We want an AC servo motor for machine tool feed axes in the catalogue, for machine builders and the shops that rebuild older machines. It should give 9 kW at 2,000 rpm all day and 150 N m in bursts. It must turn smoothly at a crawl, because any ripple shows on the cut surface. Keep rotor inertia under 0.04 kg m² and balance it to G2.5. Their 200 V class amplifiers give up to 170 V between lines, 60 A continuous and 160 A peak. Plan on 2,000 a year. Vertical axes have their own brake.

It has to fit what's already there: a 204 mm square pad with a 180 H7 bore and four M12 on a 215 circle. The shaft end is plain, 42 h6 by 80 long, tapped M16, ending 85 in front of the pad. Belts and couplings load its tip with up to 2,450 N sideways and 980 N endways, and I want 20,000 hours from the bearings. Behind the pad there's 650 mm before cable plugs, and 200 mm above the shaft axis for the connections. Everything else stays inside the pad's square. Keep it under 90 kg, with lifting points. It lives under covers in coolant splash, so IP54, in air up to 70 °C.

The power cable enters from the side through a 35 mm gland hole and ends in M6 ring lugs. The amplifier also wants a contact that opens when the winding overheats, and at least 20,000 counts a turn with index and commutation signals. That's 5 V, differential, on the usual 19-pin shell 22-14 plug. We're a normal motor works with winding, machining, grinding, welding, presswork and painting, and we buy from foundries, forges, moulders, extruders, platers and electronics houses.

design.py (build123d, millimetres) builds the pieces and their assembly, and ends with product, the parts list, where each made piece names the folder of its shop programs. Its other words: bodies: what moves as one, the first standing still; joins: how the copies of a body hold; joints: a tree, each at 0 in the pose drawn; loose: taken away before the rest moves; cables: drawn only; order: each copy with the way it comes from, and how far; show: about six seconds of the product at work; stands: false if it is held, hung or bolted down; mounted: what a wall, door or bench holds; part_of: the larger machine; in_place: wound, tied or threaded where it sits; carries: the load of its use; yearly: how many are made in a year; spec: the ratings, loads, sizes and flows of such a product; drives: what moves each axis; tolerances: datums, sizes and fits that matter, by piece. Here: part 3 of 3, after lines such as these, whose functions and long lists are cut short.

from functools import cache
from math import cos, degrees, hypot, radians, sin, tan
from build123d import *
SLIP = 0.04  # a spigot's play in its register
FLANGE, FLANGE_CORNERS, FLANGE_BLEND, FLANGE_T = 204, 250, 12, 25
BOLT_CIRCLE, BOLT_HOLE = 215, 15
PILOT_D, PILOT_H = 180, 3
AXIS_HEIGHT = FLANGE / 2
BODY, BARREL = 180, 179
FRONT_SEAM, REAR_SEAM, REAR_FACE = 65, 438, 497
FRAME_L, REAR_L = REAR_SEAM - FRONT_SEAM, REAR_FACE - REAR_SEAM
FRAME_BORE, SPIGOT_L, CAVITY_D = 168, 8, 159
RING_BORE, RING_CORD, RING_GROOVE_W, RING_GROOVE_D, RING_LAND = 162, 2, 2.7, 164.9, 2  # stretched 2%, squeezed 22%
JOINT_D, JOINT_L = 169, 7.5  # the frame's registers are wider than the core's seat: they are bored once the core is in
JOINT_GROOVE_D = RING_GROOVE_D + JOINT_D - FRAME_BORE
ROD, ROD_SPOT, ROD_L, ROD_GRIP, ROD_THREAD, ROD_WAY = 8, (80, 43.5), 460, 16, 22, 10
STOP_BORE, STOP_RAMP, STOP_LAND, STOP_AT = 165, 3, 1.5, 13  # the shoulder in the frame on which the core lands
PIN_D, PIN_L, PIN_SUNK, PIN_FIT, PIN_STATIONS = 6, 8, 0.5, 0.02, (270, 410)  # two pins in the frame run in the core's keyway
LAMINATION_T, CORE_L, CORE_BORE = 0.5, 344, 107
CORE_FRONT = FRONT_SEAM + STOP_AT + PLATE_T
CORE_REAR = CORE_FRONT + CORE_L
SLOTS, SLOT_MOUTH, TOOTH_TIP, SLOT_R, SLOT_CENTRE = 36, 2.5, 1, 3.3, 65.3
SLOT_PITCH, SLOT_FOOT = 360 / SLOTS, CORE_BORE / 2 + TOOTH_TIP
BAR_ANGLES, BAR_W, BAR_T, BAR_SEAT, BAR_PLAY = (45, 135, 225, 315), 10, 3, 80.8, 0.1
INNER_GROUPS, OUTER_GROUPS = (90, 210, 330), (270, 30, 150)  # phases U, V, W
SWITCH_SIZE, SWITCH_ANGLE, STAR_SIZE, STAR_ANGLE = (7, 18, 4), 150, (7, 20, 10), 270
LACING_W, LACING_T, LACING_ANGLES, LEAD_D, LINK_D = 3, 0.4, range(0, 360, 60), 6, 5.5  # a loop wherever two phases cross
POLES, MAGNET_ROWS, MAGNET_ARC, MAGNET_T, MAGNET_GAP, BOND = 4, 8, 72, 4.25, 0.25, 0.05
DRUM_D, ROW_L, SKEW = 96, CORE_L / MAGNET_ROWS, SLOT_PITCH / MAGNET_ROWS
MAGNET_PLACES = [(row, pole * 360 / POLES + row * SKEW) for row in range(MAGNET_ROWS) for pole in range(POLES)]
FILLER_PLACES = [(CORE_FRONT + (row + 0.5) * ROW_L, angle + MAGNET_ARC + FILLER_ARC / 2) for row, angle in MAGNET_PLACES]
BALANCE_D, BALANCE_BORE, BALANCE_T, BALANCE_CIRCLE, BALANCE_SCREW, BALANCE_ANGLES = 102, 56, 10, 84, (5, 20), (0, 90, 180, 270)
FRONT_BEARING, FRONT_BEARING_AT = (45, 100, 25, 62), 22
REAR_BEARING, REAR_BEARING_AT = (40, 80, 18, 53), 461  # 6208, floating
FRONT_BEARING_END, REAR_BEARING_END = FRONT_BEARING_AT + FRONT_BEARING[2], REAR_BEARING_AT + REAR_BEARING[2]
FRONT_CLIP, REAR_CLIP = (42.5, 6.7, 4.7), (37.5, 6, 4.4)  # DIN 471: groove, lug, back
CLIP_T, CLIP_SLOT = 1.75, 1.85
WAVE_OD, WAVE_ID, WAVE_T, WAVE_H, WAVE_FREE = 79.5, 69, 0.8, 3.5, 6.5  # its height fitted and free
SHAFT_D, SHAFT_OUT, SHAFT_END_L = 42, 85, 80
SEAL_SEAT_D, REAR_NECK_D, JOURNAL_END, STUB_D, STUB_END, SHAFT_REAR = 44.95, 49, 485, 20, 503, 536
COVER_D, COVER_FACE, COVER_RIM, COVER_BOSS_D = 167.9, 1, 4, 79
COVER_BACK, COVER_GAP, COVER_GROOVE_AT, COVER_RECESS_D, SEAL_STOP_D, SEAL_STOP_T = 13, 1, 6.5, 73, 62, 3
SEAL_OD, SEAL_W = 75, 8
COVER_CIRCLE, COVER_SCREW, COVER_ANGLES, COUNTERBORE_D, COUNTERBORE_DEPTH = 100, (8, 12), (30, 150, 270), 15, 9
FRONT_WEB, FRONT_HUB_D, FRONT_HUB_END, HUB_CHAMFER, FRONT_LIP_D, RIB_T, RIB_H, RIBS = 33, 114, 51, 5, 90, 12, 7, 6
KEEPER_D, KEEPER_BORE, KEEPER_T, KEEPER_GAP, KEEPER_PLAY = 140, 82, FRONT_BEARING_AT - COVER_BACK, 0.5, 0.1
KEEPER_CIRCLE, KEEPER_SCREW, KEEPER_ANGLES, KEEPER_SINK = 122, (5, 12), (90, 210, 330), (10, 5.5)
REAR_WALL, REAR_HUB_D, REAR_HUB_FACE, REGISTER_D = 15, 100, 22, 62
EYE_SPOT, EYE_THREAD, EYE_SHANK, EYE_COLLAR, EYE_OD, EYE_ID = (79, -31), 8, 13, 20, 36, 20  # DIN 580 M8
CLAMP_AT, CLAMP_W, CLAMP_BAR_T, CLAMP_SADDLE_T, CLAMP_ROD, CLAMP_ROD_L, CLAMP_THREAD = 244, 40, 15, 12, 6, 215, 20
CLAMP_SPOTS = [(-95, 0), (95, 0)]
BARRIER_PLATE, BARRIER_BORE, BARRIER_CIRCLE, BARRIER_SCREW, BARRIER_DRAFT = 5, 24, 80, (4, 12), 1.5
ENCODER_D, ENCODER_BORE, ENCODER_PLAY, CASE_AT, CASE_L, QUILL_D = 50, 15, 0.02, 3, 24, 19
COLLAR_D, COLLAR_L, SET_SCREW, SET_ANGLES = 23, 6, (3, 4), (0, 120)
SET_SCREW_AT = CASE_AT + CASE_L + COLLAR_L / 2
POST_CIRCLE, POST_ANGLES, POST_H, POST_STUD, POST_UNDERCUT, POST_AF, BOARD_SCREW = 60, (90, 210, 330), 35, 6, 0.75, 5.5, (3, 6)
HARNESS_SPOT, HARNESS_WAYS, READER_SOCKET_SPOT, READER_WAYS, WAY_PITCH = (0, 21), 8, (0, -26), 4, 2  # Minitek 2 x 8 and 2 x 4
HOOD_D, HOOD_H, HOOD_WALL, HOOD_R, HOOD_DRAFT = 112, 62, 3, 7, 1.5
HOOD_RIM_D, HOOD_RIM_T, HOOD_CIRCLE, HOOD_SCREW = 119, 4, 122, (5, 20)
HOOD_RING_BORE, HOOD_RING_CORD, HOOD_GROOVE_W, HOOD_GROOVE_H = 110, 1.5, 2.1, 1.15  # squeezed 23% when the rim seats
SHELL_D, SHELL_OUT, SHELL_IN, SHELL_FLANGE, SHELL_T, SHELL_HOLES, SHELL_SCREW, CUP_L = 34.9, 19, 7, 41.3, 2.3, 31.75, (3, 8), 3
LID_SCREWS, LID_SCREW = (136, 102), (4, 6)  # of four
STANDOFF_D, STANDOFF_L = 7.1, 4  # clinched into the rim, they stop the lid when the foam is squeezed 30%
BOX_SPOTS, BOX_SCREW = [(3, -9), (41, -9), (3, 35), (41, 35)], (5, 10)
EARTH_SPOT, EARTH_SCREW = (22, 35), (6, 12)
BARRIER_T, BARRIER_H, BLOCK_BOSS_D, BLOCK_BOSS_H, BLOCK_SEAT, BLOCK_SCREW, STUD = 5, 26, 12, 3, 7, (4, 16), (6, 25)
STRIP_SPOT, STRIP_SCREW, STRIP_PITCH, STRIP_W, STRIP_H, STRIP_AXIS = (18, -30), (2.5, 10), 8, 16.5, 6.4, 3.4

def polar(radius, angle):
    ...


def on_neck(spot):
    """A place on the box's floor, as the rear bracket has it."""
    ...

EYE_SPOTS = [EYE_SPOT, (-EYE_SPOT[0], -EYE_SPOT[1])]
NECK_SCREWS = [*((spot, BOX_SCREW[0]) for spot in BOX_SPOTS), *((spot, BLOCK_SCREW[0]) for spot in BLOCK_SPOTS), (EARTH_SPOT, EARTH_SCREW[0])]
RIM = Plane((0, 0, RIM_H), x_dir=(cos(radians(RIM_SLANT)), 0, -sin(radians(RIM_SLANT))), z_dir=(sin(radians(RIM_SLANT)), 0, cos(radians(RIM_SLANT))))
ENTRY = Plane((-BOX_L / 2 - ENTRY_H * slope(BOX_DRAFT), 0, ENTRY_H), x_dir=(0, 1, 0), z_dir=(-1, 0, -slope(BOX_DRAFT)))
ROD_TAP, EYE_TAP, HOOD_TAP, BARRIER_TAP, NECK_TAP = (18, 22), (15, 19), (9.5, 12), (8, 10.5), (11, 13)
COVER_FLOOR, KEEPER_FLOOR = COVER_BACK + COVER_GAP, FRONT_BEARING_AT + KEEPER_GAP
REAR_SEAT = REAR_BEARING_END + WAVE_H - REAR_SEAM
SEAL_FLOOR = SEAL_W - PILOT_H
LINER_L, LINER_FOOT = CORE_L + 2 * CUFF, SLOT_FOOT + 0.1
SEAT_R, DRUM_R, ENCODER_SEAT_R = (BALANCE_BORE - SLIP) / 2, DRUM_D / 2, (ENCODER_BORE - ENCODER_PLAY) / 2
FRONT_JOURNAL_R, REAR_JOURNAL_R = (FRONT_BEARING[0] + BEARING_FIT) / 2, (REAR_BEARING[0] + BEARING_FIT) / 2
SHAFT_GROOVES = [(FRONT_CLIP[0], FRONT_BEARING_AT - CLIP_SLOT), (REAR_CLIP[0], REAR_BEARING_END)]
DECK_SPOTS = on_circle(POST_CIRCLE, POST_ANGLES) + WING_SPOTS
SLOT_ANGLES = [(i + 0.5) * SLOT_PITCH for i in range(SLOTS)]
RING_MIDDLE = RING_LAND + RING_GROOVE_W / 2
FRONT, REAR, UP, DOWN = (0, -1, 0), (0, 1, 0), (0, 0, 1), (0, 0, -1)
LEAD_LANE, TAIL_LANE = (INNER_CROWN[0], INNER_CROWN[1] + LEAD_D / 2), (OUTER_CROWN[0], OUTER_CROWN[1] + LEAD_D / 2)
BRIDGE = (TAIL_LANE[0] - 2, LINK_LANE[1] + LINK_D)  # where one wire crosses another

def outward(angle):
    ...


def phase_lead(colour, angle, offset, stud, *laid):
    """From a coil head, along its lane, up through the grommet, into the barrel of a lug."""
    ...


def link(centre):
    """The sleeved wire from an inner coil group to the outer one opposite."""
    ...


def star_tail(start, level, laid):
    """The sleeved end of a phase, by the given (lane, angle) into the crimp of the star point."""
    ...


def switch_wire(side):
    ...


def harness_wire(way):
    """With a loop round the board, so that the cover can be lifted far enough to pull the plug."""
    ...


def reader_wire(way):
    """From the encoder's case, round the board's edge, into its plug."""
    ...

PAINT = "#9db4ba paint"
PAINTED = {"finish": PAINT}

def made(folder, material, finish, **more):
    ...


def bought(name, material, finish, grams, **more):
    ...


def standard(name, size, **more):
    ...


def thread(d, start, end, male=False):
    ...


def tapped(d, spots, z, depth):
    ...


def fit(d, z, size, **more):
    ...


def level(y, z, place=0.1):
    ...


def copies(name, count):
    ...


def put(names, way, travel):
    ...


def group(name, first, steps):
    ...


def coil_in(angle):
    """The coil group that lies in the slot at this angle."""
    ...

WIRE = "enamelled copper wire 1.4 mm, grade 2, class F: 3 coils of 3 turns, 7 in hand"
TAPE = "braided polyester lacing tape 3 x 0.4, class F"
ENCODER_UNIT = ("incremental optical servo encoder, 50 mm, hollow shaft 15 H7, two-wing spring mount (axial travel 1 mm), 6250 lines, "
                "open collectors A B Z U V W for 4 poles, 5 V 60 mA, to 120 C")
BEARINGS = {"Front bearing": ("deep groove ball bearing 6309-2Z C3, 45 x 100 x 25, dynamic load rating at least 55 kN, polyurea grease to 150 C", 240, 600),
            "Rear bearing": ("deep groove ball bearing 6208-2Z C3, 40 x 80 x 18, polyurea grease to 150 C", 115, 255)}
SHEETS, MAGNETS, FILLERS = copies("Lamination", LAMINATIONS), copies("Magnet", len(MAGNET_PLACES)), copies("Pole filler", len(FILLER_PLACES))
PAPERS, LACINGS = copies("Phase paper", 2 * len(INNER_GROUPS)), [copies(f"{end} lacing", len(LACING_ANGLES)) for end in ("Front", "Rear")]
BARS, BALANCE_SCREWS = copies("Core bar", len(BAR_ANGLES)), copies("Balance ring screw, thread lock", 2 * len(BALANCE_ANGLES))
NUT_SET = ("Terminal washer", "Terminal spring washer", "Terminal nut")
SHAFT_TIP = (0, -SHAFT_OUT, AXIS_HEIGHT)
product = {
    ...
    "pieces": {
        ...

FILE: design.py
        "Rear bracket": made("rear_bracket", "cast iron", PAINT, threads=[
            *tapped(EYE_THREAD, EYE_SPOTS, REAR_L, EYE_TAP[0]), *(thread(d, on_neck(spot), Vector(on_neck(spot)) - Vector(0, NECK_TAP[0], 0)) for spot, d in NECK_SCREWS)]),
        "Bearing cover": made("bearing_cover", "aluminium A356", "#dcdcd6 paint"),
        "Bearing keeper": made("bearing_keeper", "mild steel S235", "blackened steel"),
        "Keeper screw, thread lock": standard("ISO4762", KEEPER_SCREW),
        "Sealing ring": bought("flat sealing ring DIN 7603 8 x 12 x 1, copper, for M8", "copper, annealed", "copper", 0.54),
        "Cover screw, thread lock": standard("ISO4762", COVER_SCREW, finish="blackened steel"),
        "Oil seal": bought("rotary shaft seal 45 x 75 x 8, type A, fkm", "rubber FKM", "black rubber", 45),
        # One size of ring, drawn as each groove stretches it, with its cord still round
        **{name: bought(f"O-ring {RING_BORE} x {RING_CORD}, FKM 75 Shore A", "rubber FKM", "black rubber", 3) for name in ("O-ring", "Frame O-ring")},
        "Dowel": bought("slotted spring pin ISO 8752 5 x 20, heavy duty, 17.54 kN", "spring steel", "oiled spring steel", 1.82),
        "Tie rod": made("tie_rod", "alloy steel 42CrMo4", "zinc steel", threads=[thread(ROD, (0, 0, 0), (0, 0, ROD_THREAD), True), thread(ROD, (0, 0, ROD_L), (0, 0, ROD_L - ROD_THREAD), True)]),
        "Tie rod washer": standard("ISO7089", ROD, **PAINTED),
        "Tie rod nut": standard("ISO4032", ROD, **PAINTED),
        "Eye bolt": bought("eye bolt DIN580 M8, 140 kg, steel C15E, zinc-plated", "forged steel C15E", PAINT, 47, threads=[thread(EYE_THREAD, (0, 0, -EYE_SHANK), (0, 0, 0), True)]),
        "Label": made("label", "PET", "#7d2a1c plastic"),
        # The lifting clamp goes on after painting, and comes off once the motor is bolted to its machine
        "Clamp bar": made("clamp_bar", "mild steel S235", "zinc steel", threads=[thread(EYE_THREAD, (0, 0, CLAMP_BAR_T), (0, 0, 0))]),
        "Clamp saddle": made("clamp_saddle", "mild steel S235", "zinc steel", threads=tapped(CLAMP_ROD, CLAMP_SPOTS, CLAMP_SADDLE_T, CLAMP_SADDLE_T)),
        "Clamp rod": made("clamp_rod", "mild steel S235", "zinc steel", threads=[
            thread(CLAMP_ROD, (0, 0, 0), (0, 0, CLAMP_THREAD), True), thread(CLAMP_ROD, (0, 0, CLAMP_ROD_L), (0, 0, CLAMP_ROD_L - CLAMP_THREAD), True)]),
        "Clamp eye bolt": bought("eye bolt DIN580 M8, 140 kg, steel C15E, zinc-plated", "forged steel C15E", "zinc steel", 47, threads=[thread(EYE_THREAD, (0, 0, -EYE_SHANK), (0, 0, 0), True)]),
        "Clamp washer": standard("ISO7089", CLAMP_ROD),
        "Clamp nut": standard("ISO4032", CLAMP_ROD),
        "Clamp pin": {"bought": f"ISO2338 {PIN_D}x{PIN_L}"},

        "Lamination": made("lamination", "electrical steel M400-50A", "grey steel"),
        "Core end plate": made("core_end_plate", "mild steel S235", "steel"),
        "Core bar": made("core_bar", "mild steel S235", "steel"),
        "Core pin": {"bought": f"ISO2338 {PIN_D}x{PIN_L}"},
        # Insulator, liner, wedge, paper and separator are of class F polyester laminate (DMD)
        "End insulator": made("end_insulator", "PET", "white plastic"),
        "Slot liner": made("slot_liner", "PET", "white plastic", flexible=True),
        "Slot wedge": made("slot_wedge", "PET", "#d9c58a plastic"),
        "Phase paper": made("phase_paper", "PET", "white plastic", flexible=True),
        "Phase separator": made("phase_separator", "PET", "white plastic", flexible=True),
        # Only the wire is bought: the maker winds the coils and pulls them in
        "Inner coil group": bought(WIRE, "copper", "copper", 830),
        "Outer coil group": bought(WIRE, "copper", "copper", 860),
        "Thermal switch": bought("bimetal thermal switch for windings, 150 C, opens when hot, 250 V 2.5 A", "steel in a polyester sleeve", "white plastic", 2),
        "Star point": bought("parallel crimp connector 35 mm2, copper, in a class F glass sleeve", "copper, tinned", "white plastic", 9),
        **{name: bought(TAPE, "polyester fabric", "white plastic", 0.1) for name in ("Lacing tape", "Star point lacing", "Front lacing", "Rear lacing")},

        "Shaft": made("shaft", "steel C45", "bright steel"),
        # The set screws that each rotor needs in its balance rings are left out
        "Balance ring": made("balance_ring", "aluminium 6061-T6", "aluminium"),
        "Balance ring screw, thread lock": standard("ISO4762", BALANCE_SCREW),
        "Magnet": bought("samarium-cobalt arc magnet SmCo5, grade 24 (Br 0.96 to 1.0 T, HcJ over 1190 kA/m), R48.05 x R52.3 x 42.75, 72 degrees, magnetised after bonding", "samarium cobalt", "dark grey steel", 95),
        "Pole filler": made("pole_filler", "bakelite", "dark brown plastic"),
        # Only the tape is bought: it is wound and cured on the rotor
        "Magnet band": bought("glass banding tape with epoxy, 0.2 x 20, two layers", "glass fibre tape", "#5d6b45 plastic", 85),
        **{f"{name} {ring} ring": bought(title, "bearing steel 100Cr6", "bright steel", grams)
           for name, (title, *masses) in BEARINGS.items() for ring, grams in zip(("inner", "outer"), masses)},
        "Front circlip": bought("shaft circlip DIN 471 45 x 1.75, groove 42.5 x 1.85", "spring steel", "blackened spring steel", 7.2, flexible=True),
        "Rear circlip": bought("shaft circlip DIN 471 40 x 1.75, groove 37.5 x 1.85", "spring steel", "blackened spring steel", 6, flexible=True),
        "Wave washer": bought(f"wave spring washer for bearing 6208, 79.5 x 69 x 0.8, free height {WAVE_FREE}, 160 N", "spring steel", "bright steel", 7.7),
        "Shaft cap": bought("protective sleeve for a 42 mm shaft end, 80 long, one end shut", "LDPE", "#e2d516 plastic", 9, flexible=True),

        "Heat barrier": made("heat_barrier", "bakelite", PAINT),
        "Barrier washer": standard("ISO7089", BARRIER_SCREW[0]),
        "Barrier screw, thread lock": standard("ISO4762", BARRIER_SCREW),
        "Deck nut": standard("ISO4032", BOARD_SCREW[0]),
        "Encoder case": bought(ENCODER_UNIT, "aluminium", "black plastic", 95),
        "Encoder hollow shaft": bought(ENCODER_UNIT, "stainless steel", "stainless steel", 35, threads=[
            thread(SET_SCREW[0], (*polar(COLLAR_D / 2, angle), SET_SCREW_AT), (*polar(ENCODER_BORE / 2, angle), SET_SCREW_AT)) for angle in SET_ANGLES]),
        "Encoder set screw, thread lock": standard("ISO4026", SET_SCREW),
        "Wing washer": standard("ISO7089", BOARD_SCREW[0]),
        "Wing screw, thread lock": standard("ISO7045", BOARD_SCREW),
        "Board post": bought("male-female hexagon standoff M3 x 35 + 6, 5.5 across flats, brass", "brass", "brass", 7.7, threads=[
            thread(BOARD_SCREW[0], (0, 0, -POST_UNDERCUT), (0, 0, -POST_STUD), True), thread(BOARD_SCREW[0], (0, 0, POST_H), (0, 0, POST_H - POST_STUD))]),
        "Encoder board": made("encoder_board", "FR4", "green"),
        "Board screw": standard("ISO7045", BOARD_SCREW),
        "Harness socket": bought("Amphenol Minitek 98414 shrouded header, 2 mm, 16 ways, 2 A, to 125 C", "PA6-GF30", "black plastic", 0.9),
        "Harness plug": bought("Amphenol Minitek 90311 plug, 2 mm, 16 ways, 2 A, to 125 C", "PA6-GF30", "black plastic", 0.8),
        "Read head socket": bought("Amphenol Minitek 98414 shrouded header, 2 mm, 8 ways, 2 A, to 125 C", "PA6-GF30", "black plastic", 0.5),
        "Read head plug": bought("Amphenol Minitek 90311 plug, 2 mm, 8 ways, 2 A, to 125 C", "PA6-GF30", "black plastic", 0.4),
        "Encoder cover O-ring": {"bought": f"ORING {HOOD_RING_BORE}x{HOOD_RING_CORD}", "material": "rubber FKM"},
        "Encoder cover": made("encoder_cover", "aluminium A380", PAINT),
        "Encoder cover screw": standard("ISO4762", HOOD_SCREW),
        "Encoder receptacle": bought("sealed circular connector MS3102A22-14P, box receptacle, 19 pins, 13 A", "aluminium", "#565b3c paint", 48),
        "Receptacle gasket": bought("flange gasket for an MS3102 receptacle, shell 22, 0.8 thick", "rubber CR", "black rubber", 0.8),
        "Receptacle screw": standard("ISO7045", SHELL_SCREW),

        "Box gasket": made("box_gasket", "rubber NBR", "black rubber"),  # nitrile-bonded fibre, which does not creep under the screws
        "Box base": made("box_base", "steel DC01", PAINT),
        "Box screw": standard("ISO7045", BOX_SCREW),
        "Earth washer": standard("ISO7089", EARTH_SCREW[0], finish="brass"),
        "Earth spring washer": standard("DIN137", EARTH_SCREW[0]),
        "Earth screw": standard("ISO7045", EARTH_SCREW, finish="brass"),
        "Lead grommet": bought("rubber grommet for a 20 mm hole, 20 x 15, 1.5 mm panel", "silicone", "black rubber", 1.7),
        "Entry plug": bought("hole plug 35 mm, sunk head 37, panel 0.8 to 1.6", "PA6", "white plastic", 1.4, flexible=True),
        "Terminal block": made("terminal_block", "bakelite", "dark brown plastic"),
        "Block screw": standard("ISO4762", BLOCK_SCREW),
        "Terminal stud": standard("ISO4017", STUD, material="brass", finish="brass"),
        "Ring lug": bought("bare ring terminal 10 mm2, M6", "copper, tinned", "tin", 3.6),
        "Terminal washer": standard("ISO7089", STUD[0], material="brass", finish="brass"),
        "Terminal spring washer": standard("DIN137", STUD[0]),
        "Terminal nut": standard("ISO4032", STUD[0], material="brass", finish="brass"),
        "Terminal strip": bought("terminal strip, 2 poles, 2.5 mm2, 450 V, 24 A", "PA6", "white plastic", 4.5),
        "Strip screw, thread lock": standard("ISO7045", STRIP_SCREW),
        "Strip nut": standard("CLINCH", STRIP_SCREW[0]),
        "Lid standoff": standard("STANDOFF", (LID_SCREW[0], STANDOFF_L), **PAINTED),
        "Lid gasket": made("lid_gasket", "foam", "black rubber"),  # closed-cell nitrile with an adhesive back
        "Box lid": made("box_lid", "steel DC01", PAINT),
        "Lid screw": standard("ISO7045", LID_SCREW, **PAINTED),
    },
    "bodies": {
        "housing": ["Front bracket-1"],
        "rotor": ["Shaft-1", *copies("Balance ring", 2), *BALANCE_SCREWS, *MAGNETS, *FILLERS, "Magnet band-1", "Front bearing inner ring-1", "Rear bearing inner ring-1",
                  "Front circlip-1", "Rear circlip-1", "Encoder hollow shaft-1", *copies("Encoder set screw, thread lock", 2)],
        "cap": ["Shaft cap-1"],
    },
    "joins": [
        # The core is TIG welded along its back, on both sides of each bar, and dressed flush, so the bars are welded to every sheet too
        *[[a, b, "weld"] for a, b in zip(["Core end plate-1", *SHEETS], [*SHEETS, "Core end plate-2"])],
        *[[bar, plate, "weld"] for bar in BARS for plate in copies("Core end plate", 2)],
        # The frame goes over the core as far as its shoulder, with its pins in the keyway. Its end faces and its two registers are then turned true to the stator's bore
        *[[name, "Frame-1", "glue"] for name in SHEETS],
        *[[name, "Frame-1", "press"] for name in copies("Core pin", 2)],
        # One dip in varnish bonds insulators, liners, papers, coils, wedges and all that is laced on to each other and to every sheet
        *[[f"End insulator-{i}", f"Core end plate-{i}", "glue"] for i in (1, 2)],
        *[[f"{name}-{i + 1}", coil_in(angle), "glue"] for name in ("Slot liner", "Slot wedge") for i, angle in enumerate(SLOT_ANGLES)],
        *[[name, SHEETS[0], "glue"] for name in copies("Slot liner", SLOTS)],
        *[[name, f"Inner coil group-{i // 2 + 1}", "glue"] for i, name in enumerate(PAPERS)],
        *[[name, "Inner coil group-1", "glue"] for name in copies("Phase separator", 2)],
        *[[name, coil_in(angle + (-1, 1)[i % 2] * SLOT_PITCH / 2), "tie"] for names in LACINGS for i, (name, angle) in enumerate(zip(names, LACING_ANGLES))],
        ["Lacing tape-1", coil_in(SWITCH_ANGLE + 45), "tie"],
        ["Thermal switch-1", "Lacing tape-1", "glue"],
        ["Star point lacing-1", coil_in(STAR_ANGLE + 45), "tie"],
        ["Star point-1", "Star point lacing-1", "glue"],
        *[[name, "Shaft-1", "press"] for name in ("Front bearing inner ring-1", "Rear bearing inner ring-1")],
        *[[name, other, "glue"] for name in (*FILLERS, *MAGNETS) for other in ("Shaft-1", "Magnet band-1")],
        ["Dowel-1", "Front bracket-1", "press"],
        ["Dowel-2", "Rear bracket-1", "press"],
        ["Oil seal-1", "Bearing cover-1", "press"],
        ["Label-1", "Rear bracket-1", "glue"],
        ["Clamp pin-1", "Clamp saddle-1", "press"],
        *[[f"{name} socket-1", "Encoder board-1", "solder"] for name in ("Harness", "Read head")],
        *[[f"{name} plug-1", f"{name} socket-1", "press"] for name in ("Harness", "Read head")],  # a friction lock, pulled by hand
        *[[name, "Box base-1", "press"] for name in (*copies("Lid standoff", 4), "Strip nut-1")],
        ["Lid gasket-1", "Box base-1", "glue"],
        ["Entry plug-1", "Box base-1", "snap"],
    ],
    "joints": [
        {"name": "cap", "type": "slide", "on": "rotor", "moves": "cap", "at": SHAFT_TIP, "axis": FRONT, "range": [0, 130], "loose": True},
        {"name": "shaft", "type": "hinge", "on": "housing", "moves": "rotor", "at": (0, 0, AXIS_HEIGHT), "axis": FRONT},
    ],
    # 18 turns a phase in star: 127 V between lines at 2,000 rpm, and 1.05 N m an ampere: 43 N m at 41 A, 59 N m at stall at 56 A, 150 N m at 143 A
    # At 43 N m it loses 400 W (copper 210, iron 150, seal and bearings 40). The frame then stands 45 K over the air, the winding 60 K, the encoder 30 K
    "drives": [{"joint": "shaft", "by": ["Inner coil group-1", "Magnet-13"], "rated": 43, "peak": 150, "speed": 12000, "brake": False}],
    # Power: three phases from the amplifier, 170 V at most, 56 A lasting, 143 A peak, on the studs U, V and W; earth on its own screw.
    #   Each stud feeds a phase by a 10 mm2 lead: an inner and an outer coil group in series. The three ends are crimped in the star point, so no third harmonic circulates.
    # Thermal switch: the amplifier's 24 V, 10 mA input, by two wires to the terminal strip; it opens at 150 C and stops the drive.
    # Encoder: 5 V, 0.25 A from the amplifier, by the receptacle and 16 wires to the board (A, B, Z, U, V, W as RS-422 pairs; 5 V and 0 V doubled).
    #   The board feeds the encoder's read head and takes its six signals by 8 wires. All signal wires have FEP insulation, for 200 C.
    # There is no brake and no fan. The stop circuit lies in the cabinet.
    "cables": [
        phase_lead("red", 99, (1.8, 3.2), 2), phase_lead("white", 168, (1.8, -3.2), 0, 145, 120), phase_lead("black", 14, (-3.6, 0), 1, 35, 60),
        *[link(centre) for centre in INNER_GROUPS],
        star_tail(190, 0.5, [(BRIDGE, 220), (TAIL_LANE, 240)]), star_tail(294, 0.25, [(TAIL_LANE, 284)]),
        star_tail(76, 0.75, [(TAIL_LANE, 60), (TAIL_LANE, 30), (TAIL_LANE, 0), (BRIDGE, -20), (TAIL_LANE, -45), (TAIL_LANE, -55), (BRIDGE, -72)]),
        switch_wire(-1), switch_wire(1),
        *[harness_wire(way) for way in range(2 * HARNESS_WAYS)],
        *[reader_wire(way) for way in range(2 * READER_WAYS)],
    ],
    "order": [
        {"put": ["Core end plate-1"]},
        *[put(name, REAR, 5) for name in (*SHEETS, "Core end plate-2")],
        *[put(name, outward(angle), 10) for name, angle in zip(BARS, BAR_ANGLES)],
        put("End insulator-1", FRONT, 5), put("End insulator-2", REAR, 5),
        put(copies("Slot liner", SLOTS), REAR, LINER_L + 5),
        *[{"put": [name], "in_place": "wound"} for name in copies("Outer coil group", 3)],
        put(PAPERS[::2], FRONT, 20), put(PAPERS[1::2], REAR, 20), put("Phase separator-1", FRONT, 20), put("Phase separator-2", REAR, 20),
        *[{"put": [name], "in_place": "wound"} for name in copies("Inner coil group", 3)],
        put(copies("Slot wedge", SLOTS), REAR, LINER_L + 40),
        put(["Thermal switch-1", "Star point-1"], REAR, 20), {"put": ["Lacing tape-1", "Star point lacing-1", *LACINGS[0], *LACINGS[1]], "in_place": "tied"},
        group("frame", "Frame-1", [put(copies("Core pin", 2), DOWN, 15)]),
        put("@frame", FRONT, FRAME_L + 30),
        group("rotor", "Shaft-1", [
            put("Balance ring-1", FRONT, 170), put(BALANCE_SCREWS[:4], FRONT, 30),
            *[put(name, outward(angle), 20) for name, (_, angle) in zip(FILLERS, FILLER_PLACES)],
            *[put(name, outward(angle + MAGNET_ARC / 2), 20) for name, (_, angle) in zip(MAGNETS, MAGNET_PLACES)],
            put("Balance ring-2", REAR, 115), put(BALANCE_SCREWS[4:], REAR, 30),
            {"put": ["Magnet band-1"], "in_place": "wound"},
            put(["Rear bearing inner ring-1", "Rear bearing outer ring-1"], REAR, 80),
            put("Rear circlip-1", REAR, 60),
            group("front bracket", "Front bracket-1", [
                put(["Front bearing inner ring-1", "Front bearing outer ring-1"], FRONT, 55), put("Bearing keeper-1", FRONT, 30),
                put(copies("Keeper screw, thread lock", 3), FRONT, 40), put("Dowel-1", REAR, 20), put("Frame O-ring-1", REAR, 12)]),
            put("@front bracket", FRONT, 165),  # pressed on by the inner ring, through the keeper's bore
            put("Front circlip-1", FRONT, 110),
            group("bearing cover", "Bearing cover-1", [put("Oil seal-1", FRONT, 12), put("O-ring-1", REAR, 12)]),
            put("@bearing cover", FRONT, 105),
            put(copies("Sealing ring", 3), FRONT, 20), put(copies("Cover screw, thread lock", 3), FRONT, 30)]),
        put("@rotor", FRONT, 495),
        put("Wave washer-1", REAR, 60),
        group("rear bracket", "Rear bracket-1", [put("Dowel-2", FRONT, 20), put("Frame O-ring-2", FRONT, 12)]),
        put("@rear bracket", REAR, 110),
        put(copies("Tie rod", 4), REAR, ROD_L), put(copies("Tie rod washer", 4), REAR, 15), put(copies("Tie rod nut", 4), REAR, 15),
        put(copies("Eye bolt", 2), REAR, 20),
        group("encoder", "Heat barrier-1", [
            put(copies("Deck nut", len(DECK_SPOTS)), FRONT, 10), put(copies("Board post", 3), REAR, 15), put(["Encoder case-1", "Encoder hollow shaft-1"], REAR, 40),
            put(copies("Wing washer", 2), REAR, 40), put(copies("Wing screw, thread lock", 2), REAR, 45), put("Encoder cover O-ring-2", FRONT, 5)]),
        put("@encoder", REAR, 45),
        put(copies("Barrier washer", 3), REAR, 45), put(copies("Barrier screw, thread lock", 3), REAR, 55),
        # The encoder finds its own place along the shaft; the wings' screws are tightened last, at the rotor's magnetic angle
        *[put(name, outward(angle), 10) for name, angle in zip(copies("Encoder set screw, thread lock", 2), SET_ANGLES)],
        group("board", "Encoder board-1", [put(["Harness socket-1", "Read head socket-1"], REAR, 10)]),
        put("@board", REAR, 15), put(copies("Board screw", 3), REAR, 15), put(["Read head plug-1", "Harness plug-1"], REAR, 10),
        group("encoder cover", "Encoder cover-1", [
            put("Receptacle gasket-1", REAR, 5), put("Encoder receptacle-1", REAR, 15), put(copies("Receptacle screw", 4), REAR, 25), put("Encoder cover O-ring-1", FRONT, 5)]),
        put("@encoder cover", REAR, 55), put(copies("Encoder cover screw", 3), REAR, 55),
        put("Box gasket-1", UP, 10),
        group("box base", "Box base-1", [
            put(copies("Lid standoff", 4), -RIM.z_dir, STANDOFF_L + 0.5), put("Strip nut-1", DOWN, 5), put("Lead grommet-1", UP, 10),
            put("Terminal strip-1", UP, 70), put("Strip screw, thread lock-1", UP, 70)]),
        put("@box base", UP, 15),

        put(copies("Box screw", 4), UP, 85), put("Earth washer-1", UP, 60), put("Earth spring washer-1", UP, 60), put("Earth screw-1", UP, 70),
        group("terminal block", "Terminal block-1", [put(copies("Terminal stud", 3), DOWN, 40), *[put(copies(name, 3), UP, 25) for name in NUT_SET]]),
        put("@terminal block", UP, 75), put(copies("Block screw", 2), UP, 80),
        put(copies("Ring lug", 3), UP, 60),
        *[put(copies(name, 6)[3:], UP, 55) for name in NUT_SET],
        put("Lid gasket-1", RIM.z_dir, 10), put("Box lid-1", UP, 60), put(copies("Lid screw", 4), RIM.z_dir, 12),
        put("Entry plug-1", ENTRY.z_dir, 10), put("Label-1", (-1, 0, 0), 10), put("Shaft cap-1", FRONT, 90),
        group("clamp saddle", "Clamp saddle-1", [put("Clamp pin-1", UP, 20), put(copies("Clamp rod", 2), UP, 20)]),
        put("@clamp saddle", DOWN, 225),
        group("clamp bar", "Clamp bar-1", [put("Clamp eye bolt-1", UP, 20)]),
        put("@clamp bar", UP, 30), put(copies("Clamp washer", 2), UP, 15), put(copies("Clamp nut", 2), UP, 15),
    ],
    "show": [{"move": {"cap": 130}, "seconds": 1}, {"move": {"shaft": 1440}, "seconds": 2.5}, {"move": {"shaft": 0}, "seconds": 2}, {"move": {"cap": 0}, "seconds": 1}],
    "tolerances": {
        "Front bracket": {"general": "ISO 2768-mK", "datums": [(0, FLANGE / 2 - 5, 0), (0, PILOT_D / 2, -1)], "features": [
            fit(PILOT_D, -1, "h7"), fit(FRONT_BEARING[1], FRONT_BEARING_AT + 10, "H6", position=0.02), fit(JOINT_D - SLIP, FRONT_SEAM + 1, "h7", position=0.04),
            fit(FRAME_BORE, COVER_GROOVE_AT, "H8", position=0.04), fit(KEEPER_D, KEEPER_FLOOR - 4, "H8"), fit(JOINT_GROOVE_D, FRONT_SEAM + RING_MIDDLE, "h9"),
            level(FRONT_LIP_D / 2 + 2, FRONT_BEARING_END), level(KEEPER_D / 2 - 3, KEEPER_FLOOR), level(BODY / 2 - 3, FRONT_SEAM)]},
        "Bearing keeper": {"general": "ISO 2768-mK", "datums": [(0, KEEPER_BORE / 2 + 3, KEEPER_T), (0, (KEEPER_D - KEEPER_PLAY) / 2, KEEPER_T / 2)], "features": [
            fit(KEEPER_D - KEEPER_PLAY, KEEPER_T / 2, "h9"), level(KEEPER_BORE / 2 + 3, 0)]},
        "Bearing cover": {"general": "ISO 2768-mK", "datums": [(0, COVER_CIRCLE / 2, COVER_BACK), (0, COVER_D / 2, COVER_BACK - 2.5)], "features": [
            fit(COVER_D, COVER_BACK - 2.5, "h8"), fit(SEAL_OD, COVER_FACE, "H8", position=0.05, ra=1.6), fit(RING_GROOVE_D, COVER_GROOVE_AT + RING_GROOVE_W / 2, "h9")]},
        "Frame": {"general": "ISO 2768-mK", "datums": [(0, BODY / 2 - 3, FRAME_L), (0, JOINT_D / 2, FRAME_L - SPIGOT_L / 2)], "features": [
            fit(FRAME_BORE, FRAME_L / 2, "H7"), fit(JOINT_D, FRAME_L - SPIGOT_L / 2, "H7"), fit(JOINT_D, SPIGOT_L / 2, "H7", position=0.06),
            level(BODY / 2 - 3, 0), level((FRAME_BORE + STOP_BORE) / 4, STOP_AT, 0.2)]},
        "Rear bracket": {"general": "ISO 2768-mK", "datums": [(0, 3 - BODY / 2, 0), (0, (JOINT_D - SLIP) / 2, -1)], "features": [
            fit(JOINT_D - SLIP, -1, "h7"), fit(REAR_BEARING[1], REAR_HUB_FACE + 10, "H7", position=0.04), fit(REGISTER_D, REAR_L - 5, "H7", position=0.04),
            fit(JOINT_GROOVE_D, -RING_MIDDLE, "h9"), level(REGISTER_D / 2 + 5, REAR_SEAT), level(HOOD_D / 2, REAR_L)]},
        "Shaft": {"general": "ISO 2768-mK", "datums": [(0, FRONT_JOURNAL_R + 3, FRONT_BEARING_END), (0, FRONT_JOURNAL_R, FRONT_BEARING_AT + 8)], "features": [
            fit(SHAFT_D, -SHAFT_OUT / 2, "h6", position=0.025), fit(SEAL_SEAT_D, SEAL_FLOOR, "h8", ra=0.4),
            fit(2 * FRONT_JOURNAL_R, FRONT_BEARING_AT + 8, "js5", ra=0.8), fit(2 * REAR_JOURNAL_R, REAR_BEARING_AT + 8, "js5", ra=0.8),
            fit(DRUM_D, CORE_FRONT + CORE_L / 2, "h7", position=0.02), fit(2 * ENCODER_SEAT_R, STUB_END + 15, "js6", position=0.025),
            *[fit(2 * SEAT_R, z, "h8") for z in (CORE_FRONT - BALANCE_T / 2, CORE_REAR + BALANCE_T / 2)], *[fit(groove, z + CLIP_SLOT / 2, "h12") for groove, z in SHAFT_GROOVES],
            level(FRONT_CLIP[0] / 2 + 0.6, FRONT_BEARING_AT - CLIP_SLOT, 0.05), level(REAR_JOURNAL_R + 3, REAR_BEARING_AT, 0.05),
            level(REAR_CLIP[0] / 2 + 0.6, REAR_BEARING_END + CLIP_SLOT, 0.05)]},
        "Balance ring": {"general": "ISO 2768-mK", "datums": [(0, BALANCE_D / 2 - 3, 0), (0, BALANCE_BORE / 2, BALANCE_T / 2)], "features": [fit(BALANCE_BORE, BALANCE_T / 2, "H7")]},
    },
    "carries": [{"on": ["Shaft-1"], "newtons": 2450}],
    "spec": {
        "grams": 82000,  # an estimate for this frame size, with 2 kg of lifting clamp
        "volts": 200, "watts": 9000, "ip": 54, "rpm": 2000, "ambient": 70,
        "mates": [["Front bracket-1", f"PCD {BOLT_CIRCLE}"]],
        "loads": [{"on": "Shaft-1", "newtons": 980, "way": REAR, "at": SHAFT_TIP}, {"joint": "shaft", "newton_metres": 150}],
    },
}
